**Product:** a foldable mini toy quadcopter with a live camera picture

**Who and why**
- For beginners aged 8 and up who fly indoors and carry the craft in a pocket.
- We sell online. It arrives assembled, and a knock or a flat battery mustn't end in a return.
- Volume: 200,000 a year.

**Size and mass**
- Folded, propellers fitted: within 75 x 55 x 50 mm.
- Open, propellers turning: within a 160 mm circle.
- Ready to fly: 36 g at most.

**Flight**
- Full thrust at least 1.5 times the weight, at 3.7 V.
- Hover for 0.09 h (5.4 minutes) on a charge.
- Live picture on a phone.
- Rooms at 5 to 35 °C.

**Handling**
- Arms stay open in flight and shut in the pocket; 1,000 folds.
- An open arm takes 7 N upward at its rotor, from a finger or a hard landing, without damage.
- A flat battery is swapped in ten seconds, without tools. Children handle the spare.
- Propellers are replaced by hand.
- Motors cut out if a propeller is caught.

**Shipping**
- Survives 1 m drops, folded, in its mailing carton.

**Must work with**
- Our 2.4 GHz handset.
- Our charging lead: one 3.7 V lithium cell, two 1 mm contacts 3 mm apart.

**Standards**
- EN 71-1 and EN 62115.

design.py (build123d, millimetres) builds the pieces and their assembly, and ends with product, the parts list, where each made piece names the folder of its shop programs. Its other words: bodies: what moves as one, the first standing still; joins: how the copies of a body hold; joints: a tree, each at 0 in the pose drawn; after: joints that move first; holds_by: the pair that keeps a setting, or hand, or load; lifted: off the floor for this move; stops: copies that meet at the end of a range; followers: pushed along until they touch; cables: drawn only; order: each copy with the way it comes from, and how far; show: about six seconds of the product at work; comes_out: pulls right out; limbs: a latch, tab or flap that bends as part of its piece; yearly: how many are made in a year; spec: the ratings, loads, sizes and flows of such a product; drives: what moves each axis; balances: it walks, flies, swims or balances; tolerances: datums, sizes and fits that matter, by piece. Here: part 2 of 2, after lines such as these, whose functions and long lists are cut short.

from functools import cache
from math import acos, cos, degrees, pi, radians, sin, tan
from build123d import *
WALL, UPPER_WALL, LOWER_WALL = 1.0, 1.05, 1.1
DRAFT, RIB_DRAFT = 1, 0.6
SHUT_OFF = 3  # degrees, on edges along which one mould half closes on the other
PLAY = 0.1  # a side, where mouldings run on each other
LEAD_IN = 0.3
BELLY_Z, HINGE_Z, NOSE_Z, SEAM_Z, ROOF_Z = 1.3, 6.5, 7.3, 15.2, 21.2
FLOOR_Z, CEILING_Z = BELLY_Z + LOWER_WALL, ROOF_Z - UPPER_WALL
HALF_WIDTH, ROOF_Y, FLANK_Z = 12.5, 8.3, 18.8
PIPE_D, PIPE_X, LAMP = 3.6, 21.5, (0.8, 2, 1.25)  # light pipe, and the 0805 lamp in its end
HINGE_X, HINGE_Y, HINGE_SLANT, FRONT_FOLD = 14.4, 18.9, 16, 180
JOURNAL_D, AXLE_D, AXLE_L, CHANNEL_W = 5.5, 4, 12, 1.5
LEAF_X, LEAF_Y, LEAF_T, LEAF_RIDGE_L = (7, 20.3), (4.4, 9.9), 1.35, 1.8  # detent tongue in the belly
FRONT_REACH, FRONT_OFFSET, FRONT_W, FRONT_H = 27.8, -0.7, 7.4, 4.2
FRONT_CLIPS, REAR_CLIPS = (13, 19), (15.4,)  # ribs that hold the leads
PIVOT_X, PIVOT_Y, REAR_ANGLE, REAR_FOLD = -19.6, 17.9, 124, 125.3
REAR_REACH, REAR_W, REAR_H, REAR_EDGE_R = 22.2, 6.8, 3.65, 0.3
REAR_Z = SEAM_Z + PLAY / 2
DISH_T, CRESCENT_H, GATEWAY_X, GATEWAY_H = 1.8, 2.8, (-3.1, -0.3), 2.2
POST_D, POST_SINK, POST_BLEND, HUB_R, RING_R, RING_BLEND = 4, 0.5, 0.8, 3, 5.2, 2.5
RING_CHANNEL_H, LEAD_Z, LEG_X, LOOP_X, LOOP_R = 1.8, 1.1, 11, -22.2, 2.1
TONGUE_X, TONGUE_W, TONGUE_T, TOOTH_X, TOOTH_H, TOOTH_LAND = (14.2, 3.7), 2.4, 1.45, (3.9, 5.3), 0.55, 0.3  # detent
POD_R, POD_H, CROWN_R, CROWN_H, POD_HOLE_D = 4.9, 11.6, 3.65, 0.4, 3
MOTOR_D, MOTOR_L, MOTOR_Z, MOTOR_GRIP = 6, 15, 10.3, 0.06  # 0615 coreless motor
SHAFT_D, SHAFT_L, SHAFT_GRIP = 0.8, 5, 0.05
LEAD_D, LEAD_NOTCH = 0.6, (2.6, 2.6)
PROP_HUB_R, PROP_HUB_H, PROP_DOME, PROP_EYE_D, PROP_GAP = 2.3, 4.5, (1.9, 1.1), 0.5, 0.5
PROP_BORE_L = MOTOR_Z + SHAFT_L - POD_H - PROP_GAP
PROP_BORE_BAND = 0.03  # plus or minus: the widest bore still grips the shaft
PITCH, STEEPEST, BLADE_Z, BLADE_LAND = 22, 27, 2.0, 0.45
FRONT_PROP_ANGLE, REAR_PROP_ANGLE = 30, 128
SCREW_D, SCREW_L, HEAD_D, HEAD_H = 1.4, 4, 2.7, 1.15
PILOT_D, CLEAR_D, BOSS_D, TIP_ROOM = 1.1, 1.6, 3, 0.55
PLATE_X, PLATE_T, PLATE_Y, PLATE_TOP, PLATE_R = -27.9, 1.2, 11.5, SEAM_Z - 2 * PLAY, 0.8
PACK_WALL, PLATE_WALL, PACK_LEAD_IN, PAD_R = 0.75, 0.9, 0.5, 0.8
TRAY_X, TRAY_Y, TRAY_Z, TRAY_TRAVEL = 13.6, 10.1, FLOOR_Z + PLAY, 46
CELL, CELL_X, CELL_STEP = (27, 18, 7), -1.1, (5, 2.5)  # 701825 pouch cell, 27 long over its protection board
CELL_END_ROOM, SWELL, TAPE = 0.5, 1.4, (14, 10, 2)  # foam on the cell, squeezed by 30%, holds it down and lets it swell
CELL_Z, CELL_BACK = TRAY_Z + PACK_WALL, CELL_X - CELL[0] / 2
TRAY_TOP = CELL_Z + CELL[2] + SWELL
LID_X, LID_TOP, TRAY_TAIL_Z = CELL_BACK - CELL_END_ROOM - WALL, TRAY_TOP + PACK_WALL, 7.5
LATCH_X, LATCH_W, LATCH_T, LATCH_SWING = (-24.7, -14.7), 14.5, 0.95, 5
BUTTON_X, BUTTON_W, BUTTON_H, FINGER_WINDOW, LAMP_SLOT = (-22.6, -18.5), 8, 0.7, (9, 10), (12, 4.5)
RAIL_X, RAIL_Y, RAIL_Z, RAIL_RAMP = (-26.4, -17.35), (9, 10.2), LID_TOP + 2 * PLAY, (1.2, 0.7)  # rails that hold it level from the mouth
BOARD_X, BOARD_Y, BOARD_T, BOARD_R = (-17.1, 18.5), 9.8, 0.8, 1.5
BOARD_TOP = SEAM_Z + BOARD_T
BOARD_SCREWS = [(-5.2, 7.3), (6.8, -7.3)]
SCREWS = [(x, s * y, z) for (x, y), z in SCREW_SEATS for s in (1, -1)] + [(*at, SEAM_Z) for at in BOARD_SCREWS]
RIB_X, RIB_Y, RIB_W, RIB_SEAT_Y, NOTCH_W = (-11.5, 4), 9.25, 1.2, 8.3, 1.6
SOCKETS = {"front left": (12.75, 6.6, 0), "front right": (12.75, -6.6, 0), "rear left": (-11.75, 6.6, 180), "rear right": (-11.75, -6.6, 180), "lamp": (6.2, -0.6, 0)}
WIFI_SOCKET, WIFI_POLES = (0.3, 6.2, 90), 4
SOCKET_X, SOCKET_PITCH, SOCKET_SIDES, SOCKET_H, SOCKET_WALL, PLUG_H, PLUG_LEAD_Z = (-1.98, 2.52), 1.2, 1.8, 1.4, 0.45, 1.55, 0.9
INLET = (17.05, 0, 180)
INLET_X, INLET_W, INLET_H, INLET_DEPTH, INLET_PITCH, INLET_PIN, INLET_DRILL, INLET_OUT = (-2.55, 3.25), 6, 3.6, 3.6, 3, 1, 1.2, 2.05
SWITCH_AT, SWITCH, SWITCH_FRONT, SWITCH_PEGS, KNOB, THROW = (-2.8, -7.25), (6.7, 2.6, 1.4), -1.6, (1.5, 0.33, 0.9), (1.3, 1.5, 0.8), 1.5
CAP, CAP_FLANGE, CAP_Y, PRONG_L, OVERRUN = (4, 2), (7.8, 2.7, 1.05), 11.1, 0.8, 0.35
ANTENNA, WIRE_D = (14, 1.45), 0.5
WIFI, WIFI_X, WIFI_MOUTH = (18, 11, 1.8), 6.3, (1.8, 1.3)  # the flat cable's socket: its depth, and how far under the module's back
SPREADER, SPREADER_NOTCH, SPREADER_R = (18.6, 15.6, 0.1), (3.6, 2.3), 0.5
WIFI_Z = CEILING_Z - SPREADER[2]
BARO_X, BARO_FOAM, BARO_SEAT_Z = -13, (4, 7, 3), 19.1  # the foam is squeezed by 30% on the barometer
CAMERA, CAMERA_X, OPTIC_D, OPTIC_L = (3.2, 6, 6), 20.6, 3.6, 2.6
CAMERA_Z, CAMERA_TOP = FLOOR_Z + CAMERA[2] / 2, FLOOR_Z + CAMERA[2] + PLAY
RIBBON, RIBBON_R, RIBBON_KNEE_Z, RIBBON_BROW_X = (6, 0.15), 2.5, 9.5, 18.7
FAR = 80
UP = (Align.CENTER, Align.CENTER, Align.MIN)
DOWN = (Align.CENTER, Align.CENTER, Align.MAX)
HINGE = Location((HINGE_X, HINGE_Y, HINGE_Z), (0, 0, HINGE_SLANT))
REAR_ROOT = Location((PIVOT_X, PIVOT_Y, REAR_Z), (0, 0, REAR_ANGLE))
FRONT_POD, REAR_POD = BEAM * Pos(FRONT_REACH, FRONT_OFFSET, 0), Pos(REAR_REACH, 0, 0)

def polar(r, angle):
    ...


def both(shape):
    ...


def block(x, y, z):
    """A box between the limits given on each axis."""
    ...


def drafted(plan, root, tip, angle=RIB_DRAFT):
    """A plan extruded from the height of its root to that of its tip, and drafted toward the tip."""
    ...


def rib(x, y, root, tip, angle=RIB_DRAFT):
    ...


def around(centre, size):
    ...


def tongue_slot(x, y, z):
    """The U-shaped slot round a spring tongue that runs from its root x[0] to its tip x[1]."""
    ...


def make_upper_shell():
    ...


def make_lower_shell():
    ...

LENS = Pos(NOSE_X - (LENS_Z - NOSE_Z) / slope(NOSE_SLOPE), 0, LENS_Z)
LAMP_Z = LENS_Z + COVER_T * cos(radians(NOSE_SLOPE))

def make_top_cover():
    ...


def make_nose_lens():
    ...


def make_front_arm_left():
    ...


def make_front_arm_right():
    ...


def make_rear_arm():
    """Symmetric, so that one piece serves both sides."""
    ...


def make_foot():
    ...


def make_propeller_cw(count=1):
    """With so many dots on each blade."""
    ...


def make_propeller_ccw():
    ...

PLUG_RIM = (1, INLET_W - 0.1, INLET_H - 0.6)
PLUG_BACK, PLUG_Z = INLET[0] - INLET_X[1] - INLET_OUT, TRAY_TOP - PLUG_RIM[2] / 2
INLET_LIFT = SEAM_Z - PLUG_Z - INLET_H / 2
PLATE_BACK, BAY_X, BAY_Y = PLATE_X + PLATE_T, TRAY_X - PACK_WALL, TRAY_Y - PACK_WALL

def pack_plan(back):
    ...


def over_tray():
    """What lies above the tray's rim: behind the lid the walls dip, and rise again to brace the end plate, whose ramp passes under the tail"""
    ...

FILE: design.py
@cache
def tray_hollows():
    """The bay with its two stops for the lid, the plug's notch, and the slot for the tail lamp and a fingernail"""
    with BuildPart() as room:
        add(rib((PLATE_X + PLATE_WALL, BAY_X), (-BAY_Y, BAY_Y), TRAY_TOP, CELL_Z))
        add(rib((PLATE_X + PLATE_WALL, 0), (-BAY_Y, BAY_Y), TRAY_TOP, PLATE_TOP, -RIB_DRAFT))
        add(both(rib((LID_X - WALL, LID_X), (BAY_Y - WALL, TRAY_Y), CELL_Z, TRAY_TOP - WALL)), mode=Mode.SUBTRACT)
        add(rib((BAY_X - 1, TRAY_X + PLAY), around(0, INLET_W - 1.2), PLUG_Z - INLET_H / 2 + 0.6, TRAY_TOP, -SHUT_OFF))
        add(rib((PLATE_X - LEAD_IN, PLATE_BACK + 1), around(0, LAMP_SLOT[0]), PLATE_TOP, PLATE_TOP - LAMP_SLOT[1], SHUT_OFF))
    return room.part


@cache
def make_battery_tray():
    with BuildPart() as tray:
        add(drafted(pack_plan(PLATE_BACK - 0.5), TRAY_TOP, TRAY_Z))
        chamfer(tray.faces().sort_by(Axis.Z)[0].edges().sort_by(Axis.X)[-1], PACK_LEAD_IN - PLAY)
        with BuildSketch(mode=Mode.PRIVATE) as plate:
            with Locations((PLATE_X, 0)):
                Rectangle(PLATE_T + 2 * PLAY, 2 * PLATE_Y, align=(Align.MIN, Align.CENTER))
            fillet(plate.vertices().group_by(Axis.X)[0], PLATE_R)
        add(drafted(plate.sketch, PLATE_TOP, TRAY_Z))
        add([over_tray(), tray_hollows()], mode=Mode.SUBTRACT)
        # Latch: a tongue in the floor behind the cell's box, with a ramped button that drops into the belly
        add(block((LATCH_X[0], CELL_BACK), around(0, LATCH_W), (TRAY_Z, TRAY_Z + LATCH_T)))
        add(tongue_slot(LATCH_X[::-1], around(0, LATCH_W), (TRAY_Z, CELL_Z)), mode=Mode.SUBTRACT)
        with BuildSketch(Plane.XZ):
            Polygon((LATCH_X[0], TRAY_Z), (LATCH_X[0], TRAY_Z - BUTTON_H), (BUTTON_X[0], TRAY_Z - BUTTON_H), (BUTTON_X[1], TRAY_Z), align=None)
        extrude(amount=BUTTON_W / 2, both=True)
    return tray.part


@cache
def make_battery_lid():
    """It shuts the cell's box above and behind, and traps the plug. Its two tongues are the shear joint, drawn as welded"""
    with BuildPart() as lid:
        add(drafted(pack_plan(LID_X), TRAY_TOP, LID_TOP))
        ends = lid.faces().sort_by(Axis.Z)[-1].edges().sort_by(Axis.X)
        chamfer([ends[0], ends[-1]], PACK_LEAD_IN - PLAY)
        add(rib((LID_X, LID_X + WALL), around(0, 2 * BAY_Y), TRAY_TOP, TRAY_Z + LATCH_T + 3 * PLAY))
        add(both(rib((PLUG_BACK - WALL, PLUG_BACK), (PLUG_RIM[1] / 2 - 0.7, PLUG_RIM[1] / 2 + 0.3), TRAY_TOP, PLUG_Z - 1)))
        add(both(rib((LID_X, BAY_X), (BAY_Y - PACK_WALL, BAY_Y), TRAY_TOP, TRAY_TOP - PACK_LEAD_IN)))
    return lid.part


def board_outline():
    """The flight board's edge, with the notches for the four ribs."""
    with BuildSketch() as outline:
        with Locations((sum(BOARD_X) / 2, 0)):
            RectangleRounded(BOARD_X[1] - BOARD_X[0], 2 * BOARD_Y, BOARD_R)
        with Locations(*[(x, s * BOARD_Y) for x in RIB_X for s in (1, -1)]):
            RectangleRounded(NOTCH_W, 2 * (BOARD_Y - RIB_Y + 2 * PLAY), 0.5, mode=Mode.SUBTRACT)
    return outline.sketch


@cache
def make_flight_board():
    with BuildPart() as board:
        extrude(board_outline(), BOARD_T)
        with Locations(*BOARD_SCREWS):
            Hole(CLEAR_D / 2)
        with Locations(INLET[:2]), GridLocations(0, INLET_PITCH, 1, 2):
            Hole(INLET_DRILL / 2)
        with Locations((SWITCH_AT[0], SWITCH_AT[1] - SWITCH_PEGS[1])), GridLocations(2 * SWITCH_PEGS[0], 0, 2, 1):
            Hole(SWITCH_PEGS[2] / 2)
    return board.part


@cache
def make_switch_cap():
    """z points out of the body from the flange's outer face, y up from the seam"""
    knob_y, knob_tip, fork = BOARD_TOP + 2 * PLAY - SEAM_Z, CAP_Y + SWITCH_AT[1] + SWITCH_FRONT - KNOB[1], KNOB[0] + 2 * PLAY
    with BuildPart() as cap:
        add(block(around(0, CAP_FLANGE[0]), (PLAY, PLAY + CAP_FLANGE[1]), (-CAP_FLANGE[2], 0)))
        add(block(around(0, CAP[0]), (PLAY, PLAY + CAP[1]), (0, HALF_WIDTH - CAP_Y)))
        with Locations((0, PLAY + CAP[1] / 2, HALF_WIDTH - CAP_Y)), GridLocations(1.3, 0, 3, 1):  # for a fingernail
            Box(0.55, CAP[1], 0.55, rotation=(0, 45, 0), mode=Mode.SUBTRACT)
        add(block(around(0, fork + 2 * WALL), (knob_y, knob_y + SWITCH[2]), (-CAP_FLANGE[2] - PRONG_L, -CAP_FLANGE[2])))
        add(block(around(0, fork), (0, knob_y + SWITCH[2]), (-FAR, -knob_tip + 2 * PLAY)), mode=Mode.SUBTRACT)
    return cap.part


def pad(size):
    with BuildPart() as part:
        with BuildSketch():
            RectangleRounded(size[0], size[1], PAD_R)
        extrude(amount=size[2])
    return part.part


def make_foam_tape():
    return pad(TAPE)


def make_heat_spreader():
    """Aluminium foil between the Wi-Fi module and the roof, with thermal adhesive on both faces; a notch locates it on a board's boss"""
    with BuildPart() as spreader:
        with BuildSketch() as plan:
            Rectangle(*SPREADER[:2])
            with Locations((BOARD_SCREWS[1][0] - WIFI_X, -SPREADER[1] / 2)):
                Rectangle(SPREADER_NOTCH[0], 2 * SPREADER_NOTCH[1], mode=Mode.SUBTRACT)
            fillet(plan.vertices(), SPREADER_R)
        extrude(amount=SPREADER[2])
    return spreader.part


def make_barometer_foam():
    return pad(BARO_FOAM)


# ---------------------------------------------------------------- bought parts

def turned(*outlines):
    with BuildPart() as part:
        with BuildSketch(Plane.XZ):
            for outline in outlines:
                Polygon(*outline, align=None)
        revolve(axis=Axis.Z)
    return part.part


def make_motor_case():
    """Can, end cap, and the central tube with its magnet and two sleeve bearings; z = 0 at the can's top."""
    r, bore = MOTOR_D / 2, SHAFT_D / 2 + 0.02
    return turned([(0, -MOTOR_L), (r, -MOTOR_L), (r, -0.2), (r - 0.2, 0), (bore, 0), (bore, -1.5), (0.7, -1.5), (0.7, -9.3), (bore, -9.3), (bore, -10.8),
                   (1.9, -10.8), (1.9, -2), (1.1, -2), (1.1, -0.4), (r - 0.35, -0.4), (r - 0.35, -13.6), (1, -13.6), (1, -14.1), (0, -14.1)])


def make_motor_rotor():
    """Shaft, commutator and cup winding."""
    r = SHAFT_D / 2
    return turned([(0, -14.05), (r, -14.05), (r, -13.5), (0.75, -13.5), (0.75, -12.2), (2.45, -12.2), (2.45, -1), (2.1, -1), (2.1, -11.2),
                   (r, -11.2), (r, SHAFT_L - 0.1), (r - 0.1, SHAFT_L), (0, SHAFT_L)])


def make_screw():
    with BuildPart() as screw:
        with BuildSketch(Plane.XZ) as half:
            Polygon((0, -SCREW_L), (0.15, -SCREW_L), (SCREW_D / 2, 1.1 - SCREW_L), (SCREW_D / 2, 0), (HEAD_D / 2, 0), (HEAD_D / 2, HEAD_H), (0, HEAD_H), align=None)
            fillet(half.vertices().group_by(Axis.Y)[-1].sort_by(Axis.X)[-1], 0.5)
        revolve(axis=Axis.Z)
        with Locations((0, 0, HEAD_H)), PolarLocations(0, 2, angular_range=180):
            Box(1.5, 0.35, 1.4, mode=Mode.SUBTRACT)
    return screw.part


def plug_outline(poles):
    """A Pico-EZmate plug from above, keyed by its waist; the leads leave toward +x."""
    w = poles * SOCKET_PITCH + SOCKET_SIDES - 2 * SOCKET_WALL
    with BuildSketch() as plan:
        with Locations((SOCKET_X[1], 0)):
            Rectangle(3.7, w - 0.7, align=(Align.MAX, Align.CENTER))
        with Locations((SOCKET_X[1] - 0.8, 0)):
            Rectangle(2.9, w, align=(Align.MAX, Align.CENTER))
    return plan.sketch


def header(poles):
    """A surface-mount header, open on top; z = 0 on the board."""
    with BuildPart() as part:
        add(block(SOCKET_X, around(0, poles * SOCKET_PITCH + SOCKET_SIDES), (0, SOCKET_H)))
        extrude(Pos(0, 0, LEAD_IN) * plug_outline(poles), SOCKET_H, mode=Mode.SUBTRACT)
    return part.part


def header_plug(poles):
    with BuildPart() as part:
        extrude(Pos(0, 0, LEAD_IN) * plug_outline(poles), PLUG_H - LEAD_IN)
        chamfer(part.faces().sort_by(Axis.Z)[0].edges(), LEAD_IN / 2)
    return part.part


def make_lead_socket():
    return header(2)


def make_lead_plug():
    return header_plug(2)


def make_wifi_socket():
    return header(WIFI_POLES)


def make_wifi_plug():
    return header_plug(WIFI_POLES)


def make_battery_socket():
    """A side-entry header with a key slot, on a foot that brings it level with the pack: the origin lies on the board between its pins, the mouth faces +x."""
    (back, mouth), middle = INLET_X, INLET_LIFT + INLET_H / 2
    with BuildPart() as part:
        add(block(INLET_X, around(0, INLET_W), around(middle, INLET_H)))
        add(block((mouth - INLET_DEPTH, mouth), around(0, INLET_W - 1.2), around(middle, INLET_H - 1.2)), mode=Mode.SUBTRACT)
        chamfer(part.faces().sort_by(Axis.X)[-1].inner_wires()[0].edges(), LEAD_IN)
        add(block((mouth - INLET_DEPTH + 0.5, mouth), around(0, 1), (middle, middle + INLET_H)), mode=Mode.SUBTRACT)
        add(block((back / 2, mouth), around(0, INLET_W), (0, INLET_LIFT)))
        with GridLocations(0, INLET_PITCH, 1, 2):
            Cylinder(INLET_PIN / 2, BOARD_T + 0.8, align=DOWN)
            with Locations((mouth - INLET_DEPTH, 0, middle)):
                Cylinder(INLET_PIN / 2, INLET_DEPTH - 1, rotation=(0, 90, 0), align=UP)
    return part.part


def make_battery_plug():
    """The keyed housing that mates with it, in the header's frame."""
    mouth, middle = INLET_X[1], INLET_LIFT + INLET_H / 2
    with BuildPart() as part:
        add(block((mouth - INLET_DEPTH, mouth + INLET_OUT), around(0, INLET_W - 1.2 - PLAY), around(middle, INLET_H - 1.2 - PLAY)))
        chamfer(part.faces().sort_by(Axis.X)[0].edges(), LEAD_IN)
        add(block((mouth + INLET_OUT - PLUG_RIM[0], mouth + INLET_OUT), around(0, PLUG_RIM[1]), around(middle, PLUG_RIM[2])))
        add(block((mouth - INLET_DEPTH + 0.6, mouth), around(0, 0.8), (middle, middle + INLET_H / 2 - 0.3)))
        with GridLocations(0, INLET_PITCH, 1, 2), Locations((mouth - INLET_DEPTH, 0, middle)):
            Cylinder(INLET_PIN / 2, INLET_DEPTH - 0.8, rotation=(0, 90, 0), align=UP, mode=Mode.SUBTRACT)
    return part.part


def make_nose_lamp():
    """It shines toward +x."""
    return block((0, LAMP[0]), around(0, LAMP[1]), around(0, LAMP[2]))


def make_switch_body():
    with BuildPart() as body:
        add(block(around(0, SWITCH[0]), (SWITCH_FRONT, SWITCH_FRONT + SWITCH[1]), (0, SWITCH[2])))
        add(block(around(0, KNOB[0] + THROW), (SWITCH_FRONT, 0), around(SWITCH[2] / 2, KNOB[2] + PLAY)), mode=Mode.SUBTRACT)
        with Locations((0, -SWITCH_PEGS[1])), GridLocations(2 * SWITCH_PEGS[0], 0, 2, 1):
            Cylinder(SWITCH_PEGS[2] / 2 - 0.05, 0.5, align=DOWN)
    return body.part


def make_switch_knob():
    return block(around(0, KNOB[0]), (SWITCH_FRONT - KNOB[1], -PLAY / 2), around(SWITCH[2] / 2, KNOB[2]))


def make_cell():
    with BuildPart() as cell:
        Box(*CELL, align=UP)
        fillet(cell.edges().filter_by(Axis.X), 1)
        add(block((CELL[0] / 2 - CELL_STEP[0], FAR), (-FAR, FAR), (CELL[2] - CELL_STEP[1], FAR)), mode=Mode.SUBTRACT)  # the protection board lies on the sealed end
    return cell.part


def make_camera_head():
    """With its flat cable as it lies: up behind the lamp, over the board's edge and into the module's socket."""
    start, level = RIBBON[1] / 2, WIFI_Z - WIFI_MOUTH[1] - CAMERA_Z
    with BuildPart() as head:
        with BuildSketch(Plane.XZ):
            with BuildLine():
                FilletPolyline((start, 0), (start, RIBBON_KNEE_Z - CAMERA_Z), (RIBBON_BROW_X - CAMERA_X, level),
                               (WIFI_X + WIFI[0] / 2 - WIFI_MOUTH[0] - CAMERA_X, level), radius=RIBBON_R)
            trace(line_width=RIBBON[1])
        extrude(amount=RIBBON[0] / 2, both=True)
        Box(*CAMERA, align=(Align.MIN, Align.CENTER, Align.CENTER))
        with BuildSketch(Plane.YZ.offset(CAMERA[0])):
            Circle(OPTIC_D / 2)
        extrude(amount=OPTIC_L)
        with BuildSketch(Plane.YZ.offset(CAMERA[0] + OPTIC_L)):
            Circle(OPTIC_D / 3)
        extrude(amount=0.4, dir=(-1, 0, 0), taper=50, mode=Mode.SUBTRACT)
    return head.part


def make_wifi_module():
    """z = 0 on its bonded back, the chips and the flat cable's socket below."""
    with BuildPart() as module:
        Box(WIFI[0], WIFI[1], BOARD_T, align=DOWN)
        with Locations((-1.5, 0)):
            Box(6, 6, WIFI[2] - 0.1, align=DOWN)
        with Locations((WIFI[0] / 2 - 1.5, 0)):
            Box(3, RIBBON[0] + 2, WIFI[2], align=DOWN)
        with Locations((WIFI[0] / 2, 0, -WIFI_MOUTH[1])):
            Box(2 * WIFI_MOUTH[0], RIBBON[0] + PLAY, RIBBON[1], mode=Mode.SUBTRACT)
        with Locations((2.5 - WIFI[0] / 2, -2)):
            Box(2.5, 3.2, WIFI[2] - 0.2, align=DOWN)
    return module.part


# ---------------------------------------------------------------- assembly

def on_side(place, side):
    """The place itself on the left (1), its mirror image on the right (-1)."""
    p = place.position
    return Location((p.X, side * p.Y, p.Z), (0, 0, side * place.orientation.Z))


def under_board(x, y, facing):
    return Pos(x, y, SEAM_Z) * Rot(0, 0, facing) * Rot(180, 0, 0)


ARMS = ["front left", "front right", "rear left", "rear right"]
SIDE = dict(zip(ARMS, (1, -1, 1, -1)))
CLOCKWISE = dict(zip(ARMS, (True, False, False, True)))
PLUS_LANE = dict(zip(ARMS, (1, -1, -1, 1)))  # plus is pin 1 of every motor's header: its outer pin (1) or its inner one (-1)
ROOT = {arm: on_side(HINGE if "front" in arm else REAR_ROOT, SIDE[arm]) for arm in ARMS}
POD = {arm: on_side(HINGE * FRONT_POD if "front" in arm else REAR_ROOT * REAR_POD, SIDE[arm]) for arm in ARMS}
MOTOR = {arm: POD[arm] * Pos(0, 0, MOTOR_Z) for arm in ARMS}
PROP = {arm: Location(POD[arm].position + (0, 0, POD_H + PROP_GAP), (0, 0, SIDE[arm] * (FRONT_PROP_ANGLE if "front" in arm else REAR_PROP_ANGLE))) for arm in ARMS}
OFF_X = SWITCH_AT[0] + THROW / 2

if __name__ == "__main__":
    foot, screw, rear_arm, case, rotor = make_foot(), make_screw(), make_rear_arm(), make_motor_case(), make_motor_rotor()
    lead_socket, lead_plug = make_lead_socket(), make_lead_plug()
    assembly = Compound(children=[
        Location() * make_upper_shell(),  # Upper shell-1
        Location() * make_lower_shell(),  # Lower shell-1
        Location() * make_top_cover(),  # Top cover-1
        LENS * make_nose_lens(),  # Nose lens-1
        Location((PIPE_X, 0, LAMP_Z)) * make_nose_lamp(),  # Nose lamp-1
        ROOT["front left"] * make_front_arm_left(),  # Front arm left-1
        ROOT["front right"] * make_front_arm_right(),  # Front arm right-1
        ROOT["rear left"] * rear_arm,  # Rear arm-1
        ROOT["rear right"] * rear_arm,  # Rear arm-2
        *[POD[arm] * foot for arm in ARMS],  # Foot
        *[MOTOR[arm] * case for arm in ARMS if CLOCKWISE[arm]],  # Motor CW case
        *[MOTOR[arm] * rotor for arm in ARMS if CLOCKWISE[arm]],  # Motor CW rotor
        *[MOTOR[arm] * case for arm in ARMS if not CLOCKWISE[arm]],  # Motor CCW case
        *[MOTOR[arm] * rotor for arm in ARMS if not CLOCKWISE[arm]],  # Motor CCW rotor
        PROP["front left"] * make_propeller_cw(),  # Front propeller CW-1
        PROP["front right"] * make_propeller_ccw(),  # Front propeller CCW-1
        PROP["rear left"] * make_propeller_ccw(),  # Rear propeller CCW-1
        PROP["rear right"] * make_propeller_cw(),  # Rear propeller CW-1
        Location() * make_battery_tray(),  # Battery tray-1
        Location((CELL_X, 0, CELL_Z)) * make_cell(),  # Cell-1
        Location((CELL_X - CELL_STEP[0] / 2, 0, CELL_Z + CELL[2])) * make_foam_tape(),  # Foam tape-1
        Location() * make_battery_lid(),  # Battery lid-1
        under_board(*INLET) * make_battery_plug(),  # Battery plug-1
        Location((0, 0, SEAM_Z)) * make_flight_board(),  # Flight board-1
        under_board(*INLET) * make_battery_socket(),  # Battery socket-1
        *[under_board(*at) * lead_socket for at in SOCKETS.values()],  # Lead socket
        *[under_board(*at) * lead_plug for at in SOCKETS.values()],  # Lead plug
        under_board(*WIFI_SOCKET) * make_wifi_socket(),  # Wi-Fi socket-1
        under_board(*WIFI_SOCKET) * make_wifi_plug(),  # Wi-Fi plug-1
        Location((*SWITCH_AT, BOARD_TOP)) * make_switch_body(),  # Power switch-1
        Location((OFF_X, SWITCH_AT[1], BOARD_TOP)) * make_switch_knob(),  # Switch knob-1
        Location((OFF_X, -CAP_Y, SEAM_Z), (90, 0, 0)) * make_switch_cap(),  # Switch cap-1
        Location((WIFI_X, 0, WIFI_Z)) * make_heat_spreader(),  # Heat spreader-1
        Location((WIFI_X, 0, WIFI_Z)) * make_wifi_module(),  # Wi-Fi module-1
        Location((CAMERA_X, 0, CAMERA_Z)) * make_camera_head(),  # Camera head-1
        Location((BARO_X, 0, BARO_SEAT_Z - BARO_FOAM[2])) * make_barometer_foam(),  # Barometer foam-1
        *[Location(at, (180, 0, 0)) * screw for at in SCREWS],  # Screw
    ])


def spot(place, x, y, z):
    return [round(v, 3) for v in (place * Pos(x, y, z)).position]


def way(place, x, y, z):
    return [round(v, 4) for v in ((place * Pos(x, y, z)).position - place.position).normalized()]


def through(body, place, side, points):
    """Points of a cable with its direction at each, given for the left side in the frame of a place."""
    return [[body, spot(place, x, side * y, z), way(place, u, side * v, w)] for x, y, z, u, v, w in points]


def bend(start, r, angle, ahead, aside):
    """Points of a cable, every 45 degrees, where it leaves start along one axis and turns toward another."""
    u, v = Vector(ahead), Vector(aside)
    turns = [radians(a) for a in range(0, angle + 1, 45)]
    return [(*(Vector(start) + u * r * sin(a) + v * r * (1 - cos(a))), *(u * cos(a) + v * sin(a))) for a in turns]


def plug_exit(place, y):
    """Where a lead enters its plug; y counts across the plug."""
    return through("body", under_board(*place), 1, [(SOCKET_X[1], y, PLUG_LEAD_Z, -1, 0, 0)])


def motor_lead(arm, lane):
    """One of a motor's two leads (lane -1 ends on the inner pin, 1 on the outer): out of the foot, along the beam, through the fold, to its plug."""
    side, body, y = SIDE[arm], arm + " arm", lane * (LEAD_D / 2 + 0.01)
    rise, beam_z = MOTOR_D / 2 + LEAD_D / 2 + 0.1, 1.6
    run = through(body, POD[arm], side, [(-rise + 0.3, y, MOTOR_Z - MOTOR_L + 0.3, -0.3, 0, 1), (-rise, y, -1, 0, 0, 1), (-rise - 2.6, y, beam_z, -1, 0, 0)])
    socket_x, socket_y, _ = SOCKETS[arm]
    plug_y, plug_z = abs(socket_y) + lane * SOCKET_PITCH / 2, SEAM_Z - PLUG_LEAD_Z
    if "front" in arm:
        run += through(body, ROOT[arm] * Rot(0, 0, side * HINGE_SLANT), side, [(x, FRONT_OFFSET + y, beam_z, -1, 0, 0) for x in FRONT_CLIPS[::-1]])
        run += through(body, ROOT[arm], side, [(5.5, 3.2 + y, 0.5, -1, 0, -0.2), (2.5, 3.3 + y, 0.1, -1, 0, -0.05),
                                               (-y, 0.8, 0, 0, -1, 0), (-y, -AXLE_L + 2, 0, 0, -1, 0)])
        run += through("body", ROOT[arm], side, [(-y, -AXLE_L + 0.3, 0, 0, -1, 0), (-y - 0.3, -AXLE_L - 2, 2.5, -0.2, 0, 1)])
        return run + through("body", Location(), side, [(17.7 - y, plug_y - 0.6, plug_z - 2.4, -0.1, 0.3 + y / 2, 1), (socket_x + SOCKET_X[1], plug_y, plug_z, -1, 0, 0)])
    # Behind the hub and through the gateway into a loop in the tail. Folding winds 8 mm of it on the hub, and leaves 2 of slack.
    r, level, gate_x = (HUB_R + RING_R - WALL) / 2 + y, REAR_Z + LEAD_Z, PIVOT_X + sum(GATEWAY_X) / 2
    loop_x, loop_y = LOOP_X - y, abs(socket_y) - LOOP_R - LEAD_D / 2
    run += through(body, ROOT[arm], side, [(6.2, y, LEAD_Z, -1, 0, 0), *[(*polar(r, a), LEAD_Z, *polar(1, a + 90), 0) for a in (30, 60, 90)]])
    return run + through("body", Location(), side, [
        (gate_x - y, HALF_WIDTH - 0.3, level, 0.1, -1, 0), (gate_x - y, RAIL_Y[0], level + 0.3, -0.1, -1, 0.4),
        *bend((loop_x, loop_y, plug_z + 2 * LOOP_R), LOOP_R, 135, (0, -1, 0), (0, 0, -1)),
        *bend((loop_x, loop_y, plug_z), LOOP_R + LEAD_D / 2 + y, 90, (0, 1, 0), (1, 0, 0)),
        (RAIL_X[1], abs(socket_y) + y, plug_z, 1, 0, 0), (socket_x - SOCKET_X[1], plug_y, plug_z, 1, 0, 0)])


def cell_lead(lane):
    y = lane * INLET_PITCH / 2
    return through("tray", Location(), 1, [(PLUG_BACK - 3.7, y, CELL_Z + CELL[2] - CELL_STEP[1], 0.45, 0, 0.9), (PLUG_BACK, y, PLUG_Z, 1, 0, 0)])


def wifi_lead(pole):
    """From the module's underside, round the board's left edge, to its plug."""
    across = (pole - (WIFI_POLES - 1) / 2) * SOCKET_PITCH
    x, r = WIFI_SOCKET[0] + across, 3.5 * WIRE_D
    turn = bend((x, WIFI_SOCKET[1] + SOCKET_X[1], SEAM_Z - PLUG_LEAD_Z + 2 * r), r, 180, (0, 1, 0), (0, 0, -1))
    return through("body", Location(), 1, [(x, WIFI[1] / 2 - 0.8, WIFI_Z - BOARD_T, 0, 1, -0.9), *turn])


def lamp_lead(lane):
    """From the lamp's back, past the left edge of the flat cable and along the battery socket, to its plug."""
    y, z = RIBBON[0] / 2 + 0.75, SEAM_Z - PLUG_LEAD_Z - 0.3 + lane * 0.3
    return through("body", Location(), 1, [(PIPE_X, 0.6, LAMP_Z + lane * 0.3, -0.5, 1, 0), (PIPE_X - 0.9, 3.2, LAMP_Z + 1 + lane * 0.3, -0.5, 0.7, 0.7),
                                           (BOARD_X[1] - 1.5, y, z, -1, 0, 0), (INLET[0] - INLET_X[1] + 0.5, y - 0.1, z, -1, -0.2, 0)]) + plug_exit(SOCKETS["lamp"], -lane * SOCKET_PITCH / 2)


def antenna(side, *start):
    """A quarter-wave wire, over the board's edge and down the flank."""
    return through("body", Location(), side, [*start, (9.6, BOARD_Y - 1, BOARD_TOP + 1.5, -0.1, 1, -0.2), (9.3, BOARD_Y + 1, SEAM_Z, -0.1, 0, -1),
                                              (6.8, BOARD_Y + 1.1, 4, -0.2, 0, -1)])


def made(folder, material, finish):
    return {"folder": folder, "material": material, "finish": finish}


def bought(name, finish, grams, **more):
    return {"bought": name, "finish": finish, "grams": grams, **more}


def put(name, source, travel):
    return {"put": name if isinstance(name, list) else [name], "from": source, "travel": travel}


BLACK, TEAL, AQUA, GREY = "#303032 plastic", "#2aa3ab plastic", "#2ccfd3 plastic", "#626260 plastic"
# 0.77 mN m per A. At 3.7 V the propeller holds it at 25,700 rpm, 0.63 mN m and 0.87 A, and gives 0.14 N: 1.8 times the weight in all.
MOTOR_NAME = "coreless brushed motor 0615, 3.7 V, 1.9 ohm, 45000 rpm free, 0.9 A loaded, 1.95 A stalled, {}"
SWITCH_NAME = "slide switch PCM12, 6 V 0.3 A"
ARM_COPY = dict(zip(ARMS, ("Front arm left-1", "Front arm right-1", "Rear arm-1", "Rear arm-2")))
PROP_COPY = dict(zip(ARMS, ("Front propeller CW-1", "Front propeller CCW-1", "Rear propeller CCW-1", "Rear propeller CW-1")))
CASE_COPY = dict(zip(ARMS, ("Motor CW case-1", "Motor CCW case-1", "Motor CCW case-2", "Motor CW case-2")))
ROTOR_COPY = {arm: CASE_COPY[arm].replace("case", "rotor") for arm in ARMS}
FOOT_COPY = {arm: f"Foot-{k}" for k, arm in enumerate(ARMS, 1)}
PLUG_COPIES = [*[f"Lead plug-{k}" for k in range(1, 6)], "Wi-Fi plug-1"]
FRONT_ARMS, REAR_ARMS = ARMS[:2], ARMS[2:]
FOLD = {arm: FRONT_FOLD if arm in FRONT_ARMS else REAR_FOLD for arm in ARMS}
FOLD_AXIS = {arm: way(ROOT[arm], 0, 1, 0) if arm in FRONT_ARMS else [0, 0, -SIDE[arm]] for arm in ARMS}
LEAF_SWING, TONGUE_SWING = 4.5, 3.6
THRUST, FINGER = 0.14, 7  # N: from a rotor; from a finger or a hard landing on a pod
ABOVE, BELOW = [0, 0, 1], [0, 0, -1]

product = {
    "name": "Folding pocket quadcopter",
    "yearly": 200000,
    "pieces": {
        "Upper shell": made("upper_shell", "ABS", BLACK),
        "Lower shell": made("lower_shell", "ABS", BLACK),
        "Top cover": made("top_cover", "ABS", TEAL),
        "Nose lens": made("nose_lens", "PC", "#4a4c50 plastic"),  # lightly smoked, passing half the light
        "Front arm left": made("front_arm_left", "ABS", BLACK),
        "Front arm right": made("front_arm_right", "ABS", BLACK),
        "Rear arm": made("rear_arm", "ABS", BLACK),
        "Foot": made("foot", "PP", BLACK),
        "Front propeller CW": made("propeller_cw", "PP", AQUA),
        "Front propeller CCW": made("propeller_ccw", "PP", AQUA),
        "Rear propeller CW": made("propeller_cw", "PP", GREY),
        "Rear propeller CCW": made("propeller_ccw", "PP", GREY),
        "Battery tray": made("battery_tray", "PP", BLACK),
        "Battery lid": made("battery_lid", "PP", BLACK),
        "Switch cap": made("switch_cap", "ABS", BLACK),
        "Flight board": made("flight_board", "FR4", "green plastic"),
        "Foam tape": made("foam_tape", "foam", "white foam"),
        "Heat spreader": made("heat_spreader", "aluminium 1050-H14", "aluminium"),
        "Barometer foam": made("barometer_foam", "foam", "black foam"),
        "Motor CW case": bought(MOTOR_NAME.format("clockwise"), "steel", 1.45),
        "Motor CW rotor": bought(MOTOR_NAME.format("clockwise"), "steel", 0.35),
        "Motor CCW case": bought(MOTOR_NAME.format("anticlockwise"), "steel", 1.45),
        "Motor CCW rotor": bought(MOTOR_NAME.format("anticlockwise"), "steel", 0.35),
        "Cell": bought("LiPo pouch cell 701825, 3.7 V 220 mAh 25C, 50C burst, with protection board", "aluminium", 6.0),
        "Battery plug": bought("BT2.0 battery plug, 9 A", "white plastic", 0.2),
        "Battery socket": bought("BT2.0 battery socket, angled, raised, 9 A", "white plastic", 0.25),
        "Lead socket": bought("Molex Pico-EZmate 78171-0002 header, 1.2 mm pitch, 2.5 A", "black plastic", 0.04),
        "Lead plug": bought("Molex Pico-EZmate 78172-0002 plug, 1.2 mm pitch, 2.5 A", "black plastic", 0.03),
        "Wi-Fi socket": bought("Molex Pico-EZmate 78171-0004 header, 1.2 mm pitch, 1.5 A", "black plastic", 0.06),
        "Wi-Fi plug": bought("Molex Pico-EZmate 78172-0004 plug, 1.2 mm pitch, 1.5 A", "black plastic", 0.05),
        "Nose lamp": bought("pre-wired LED 0805, green, 2 V 20 mA", "white plastic", 0.01),
        "Power switch": bought(SWITCH_NAME, "steel", 0.07),
        "Switch knob": bought(SWITCH_NAME, "black plastic", 0.01),
        "Wi-Fi module": bought("Wi-Fi video module 3.7 V 0.8 W, with serial port and wire antenna", "blue paint", 0.9),
        "Camera head": bought("camera head 0.3 MP on a 6 mm flat cable", "black plastic", 0.3),
        "Screw": {"bought": f"TAPPING {SCREW_D}x{SCREW_L}"},
    },

    "tolerances": {f"{end} propeller {hand}": {"features": [{"at": [0, 0, round(PROP_BORE_L / 2, 1)], "size": [-PROP_BORE_BAND, PROP_BORE_BAND]}]}
                   for end in ("Front", "Rear") for hand in ("CW", "CCW")},
    "bodies": {  # the switch cap has 0.2 of lost motion on its knob
        "body": ["Upper shell-1", "Lower shell-1"],
        **{f"{arm} arm": [ARM_COPY[arm], FOOT_COPY[arm], CASE_COPY[arm]] for arm in ARMS},
        **{f"{arm} propeller": [ROTOR_COPY[arm], PROP_COPY[arm]] for arm in ARMS},
        "tray": ["Battery tray-1", "Foam tape-1", "Cell-1", "Battery lid-1", "Battery plug-1"],
        "slider": ["Switch knob-1", "Switch cap-1"],
    },
    "joins": [
        ["Top cover-1", "Upper shell-1", "snap"],
        *[[CASE_COPY[arm], ARM_COPY[arm], "press"] for arm in ARMS],
        *[[FOOT_COPY[arm], ARM_COPY[arm], "snap"] for arm in ARMS],
        *[[PROP_COPY[arm], ROTOR_COPY[arm], "press"] for arm in ARMS],
        *[[name, "Flight board-1", "solder"] for name in ["Battery socket-1", "Wi-Fi socket-1", "Power switch-1", *[f"Lead socket-{k}" for k in range(1, 6)]]],
        *[[plug, plug.replace("plug", "socket"), "press"] for plug in PLUG_COPIES],
        ["Foam tape-1", "Cell-1", "glue"],
        ["Battery lid-1", "Battery tray-1", "weld"],  # ultrasonic
        ["Nose lamp-1", "Nose lens-1", "glue"],
        ["Heat spreader-1", "Upper shell-1", "glue"],
        ["Wi-Fi module-1", "Heat spreader-1", "glue"],
        ["Barometer foam-1", "Upper shell-1", "glue"],
    ],
    "joints": [
        *[{"name": f"{arm} fold", "type": "hinge", "on": "body", "moves": f"{arm} arm", "at": spot(ROOT[arm], 0, 0, 0), "axis": FOLD_AXIS[arm],
           "range": [0, FOLD[arm]], "holds_by": [ARM_COPY[arm], "Lower shell-1" if arm in FRONT_ARMS else "Upper shell-1"], "lifted": arm in FRONT_ARMS} for arm in ARMS],
        *[{"name": f"{arm} rotor", "type": "hinge", "on": f"{arm} arm", "moves": f"{arm} propeller", "at": spot(MOTOR[arm], 0, 0, 0),
           "axis": BELOW if CLOCKWISE[arm] else ABOVE} for arm in ARMS],
        {"name": "battery", "type": "slide", "on": "body", "moves": "tray", "at": [0, 0, TRAY_Z], "axis": [-1, 0, 0], "range": [0, TRAY_TRAVEL],
         "comes_out": True, "after": {"battery latch": LATCH_SWING}, "holds_by": ["Battery tray-1", "Lower shell-1"]},
        {"name": "power", "type": "slide", "on": "body", "moves": "slider", "at": [OFF_X, -CAP_Y, BOARD_TOP], "axis": [-1, 0, 0], "range": [0, THROW],
         "holds_by": ["Switch knob-1", "Power switch-1"]},
    ],
    "limbs": [
        {"name": "battery latch", "of": "Battery tray-1", "box": [[LATCH_X[0] - 0.3, -LATCH_W / 2 - 0.3, TRAY_Z - 1], [LATCH_X[1], LATCH_W / 2 + 0.3, TRAY_Z + LATCH_T + 0.2]],
         "at": [LATCH_X[1], 0, TRAY_Z + LATCH_T / 2], "axis": [0, 1, 0], "range": [0, LATCH_SWING]},
        *[{"name": f"{arm} detent", "of": "Lower shell-1",
           "box": [[LEAF_X[0], min(SIDE[arm] * y for y in LEAF_Y) - 0.2, BELLY_Z - 0.5], [LEAF_X[1] + 0.3, max(SIDE[arm] * y for y in LEAF_Y) + 0.2, HINGE_Z - 1.8]],
           "at": [LEAF_X[0], SIDE[arm] * sum(LEAF_Y) / 2, FLOOR_Z - LEAF_T / 2], "axis": [0, 1, 0], "range": [0, LEAF_SWING]} for arm in FRONT_ARMS],
        *[{"name": f"{arm} detent", "of": ARM_COPY[arm],
           "box": [[TONGUE_X[1] - 0.3, -TONGUE_W / 2 - 0.3, REAR_H - TONGUE_T - 0.2], [TONGUE_X[0], TONGUE_W / 2 + 0.3, REAR_H + 1]],
           "at": spot(ROOT[arm], TONGUE_X[0], 0, REAR_H - TONGUE_T / 2), "axis": way(ROOT[arm], 0, -1, 0), "range": [0, TONGUE_SWING]} for arm in REAR_ARMS],
    ],
    "followers": [
        *[{"joint": f"{arm} detent", "between": [f"{arm} detent", ARM_COPY[arm]], "toward": -1} for arm in FRONT_ARMS],
        *[{"joint": f"{arm} detent", "between": [f"{arm} detent", "Upper shell-1"], "toward": -1} for arm in REAR_ARMS],
    ],
    "stops": [
        *[{"joint": f"{arm} fold", "at": at, "between": [ARM_COPY[arm], "Upper shell-1"]} for arm in FRONT_ARMS for at in (0, FRONT_FOLD)],
        *[{"joint": f"{arm} fold", "at": 0, "between": [ARM_COPY[arm], "Lower shell-1"]} for arm in REAR_ARMS],
        *[{"joint": f"{arm} fold", "at": REAR_FOLD, "between": [FOOT_COPY[arm], "Lower shell-1"]} for arm in REAR_ARMS],
        {"joint": "battery", "at": 0, "between": ["Battery tray-1", "Lower shell-1"]},
        *[{"joint": "power", "at": at, "between": ["Switch knob-1", "Power switch-1"]} for at in (0, THROW)],
    ],
    "drives": [{"joint": f"{arm} rotor", "by": [CASE_COPY[arm], ROTOR_COPY[arm]], "rated": 0.00065, "peak": 0.00145, "speed": 270000, "brake": False}
               for arm in ARMS],
    "balances": True,
    # VBAT: the cell, 3.7 V, through the pack's plug and J1 (9 A). It feeds the four motors, ahead of the switch: 3.8 A at full throttle,
    # 4.9 A with one rotor blocked, 8.1 A with all four. The cell gives 5.5 A for good and 11 A in a burst.
    # VSW: VBAT behind the power switch, 0.27 A, all that the switch carries. It feeds the regulator, and through J6 the Wi-Fi module and camera.
    # J6 also carries the serial line between the module and the controller.
    # +3V0: regulator U5, 50 mA. It feeds the controller, the radio, the gyro, the barometer, the amplifier U6, the tail lamp D6 and, on a plug, the nose lamp D5.
    # Motors, 0.9 A each and 1.95 A stalled, on 2.5 A plugs and 5 A low-side MOSFETs: front left Q1 and J2, front right Q2 and J3,
    # rear left Q3 and J4, rear right Q4 and J5, each with plus on pin 1. The controller ramps them up, reads their current on the shunt R12
    # through U6, 0.25 V an ampere, and cuts them if a rotor is blocked.
    # Stop: with the switch off, or the controller in reset, resistors hold all four gates low.
    "cables": [
        *[{"d": LEAD_D, "finish": f"{colour} plastic", "through": motor_lead(arm, lane)}
          for arm in ARMS for lane, colour in zip((PLUS_LANE[arm], -PLUS_LANE[arm]), ("red", "blue") if CLOCKWISE[arm] else ("white", "black"))],
        *[{"d": 1.2, "finish": f"{colour} plastic", "through": cell_lead(lane)} for lane, colour in ((1, "red"), (-1, "black"))],
        *[{"d": WIRE_D, "finish": f"{colour} plastic", "through": wifi_lead(pole)} for pole, colour in enumerate(("white", "yellow", "red", "black"))],
        *[{"d": WIRE_D, "finish": f"{colour} plastic", "through": lamp_lead(lane)} for lane, colour in ((1, "black"), (-1, "green"))],
        {"d": WIRE_D, "finish": "white plastic", "through": antenna(-1, (ANTENNA[0], -ANTENNA[1], BOARD_TOP, 0, 0.6, 1), (12.6, 3, BOARD_TOP + 1.5, -0.5, 1, 0))},
        {"d": WIRE_D, "finish": "grey plastic", "through": antenna(1, (10, -4, WIFI_Z - BOARD_T, 0, 1, -0.5), (9.8, 3, BOARD_TOP + 2.1, 0, 1, -0.1))},
    ],
    "order": [
        {"put": ["Upper shell-1"]},
        {"group": "lens", "steps": [{"put": ["Nose lens-1"]}, put("Nose lamp-1", [-1, 0, 0], 2)]},
        {"group": "cover", "steps": [{"put": ["Top cover-1"]}, put("@lens", [-1, 0, 0], 4)]},
        put("@cover", ABOVE, 20),
        put(["Heat spreader-1", "Barometer foam-1"], BELOW, 20),
        {"group": "camera", "steps": [{"put": ["Wi-Fi module-1"]}, put("Camera head-1", [1, 0, 0], 3)]},
        put("@camera", BELOW, 20),
        put("Switch cap-1", BELOW, 15),
        {"group": "board", "steps": [
            {"put": ["Flight board-1"]},
            put(["Power switch-1", "Switch knob-1"], ABOVE, 5),
            put(["Battery socket-1", "Wi-Fi socket-1", *[f"Lead socket-{k}" for k in range(1, 6)]], BELOW, 5)]},
        put("@board", BELOW, 20),
        put(["Screw-5", "Screw-6"], BELOW, 20),
        *[{"group": arm, "steps": [{"put": [ARM_COPY[arm]]}, put([CASE_COPY[arm], ROTOR_COPY[arm]], BELOW, 20), put(FOOT_COPY[arm], BELOW, 18)]} for arm in ARMS],
        *[put(f"@{arm}", BELOW, 25) for arm in ARMS],
        # The shell lies on its back: leads are laid in its gateways and clips, and each plug is pressed straight down into its header
        {"put": PLUG_COPIES[:2], "path": [[0, 0, -2.5], [-2, 0, 0], [0, 0, -15]]},
        put(PLUG_COPIES[2:], BELOW, 15),
        put("Lower shell-1", BELOW, 20),
        put([f"Screw-{k}" for k in range(1, 5)], BELOW, 8),
        # The cell and its plug are joined by their leads, and go into the tray together
        {"group": "battery", "steps": [{"put": ["Battery tray-1"]}, put("Cell-1", ABOVE, 12), put("Foam tape-1", ABOVE, 6),
                                       put("Battery plug-1", ABOVE, 8), put("Battery lid-1", ABOVE, 12)]},
        put("@battery", [-1, 0, 0], TRAY_TRAVEL),
        put(list(PROP_COPY.values()), ABOVE, 8),
    ],
    "show": [
        {"move": {f"{arm} fold": FOLD[arm] for arm in ARMS}, "seconds": 1.3},
        {"move": {f"{arm} fold": 0 for arm in ARMS}, "seconds": 1.3},
        {"move": {"power": THROW}, "seconds": 0.3},
        {"light": True, "seconds": 0.3},
        {"move": {f"{arm} rotor": 3600 for arm in ARMS}, "seconds": 3, "steady": True},
    ],
    "spec": {"grams": 28, "volts": 3.7, "watts": 8, "run_hours": 0.09,
             "loads": [*[{"on": PROP_COPY[arm], "newtons": THRUST, "way": ABOVE, "at": spot(PROP[arm], 0, 0, BLADE_Z)} for arm in ARMS],
                       *[{"on": ARM_COPY[arm], "newtons": FINGER, "way": ABOVE, "at": spot(POD[arm], 0, 0, 0)} for arm in ARMS]]},
}
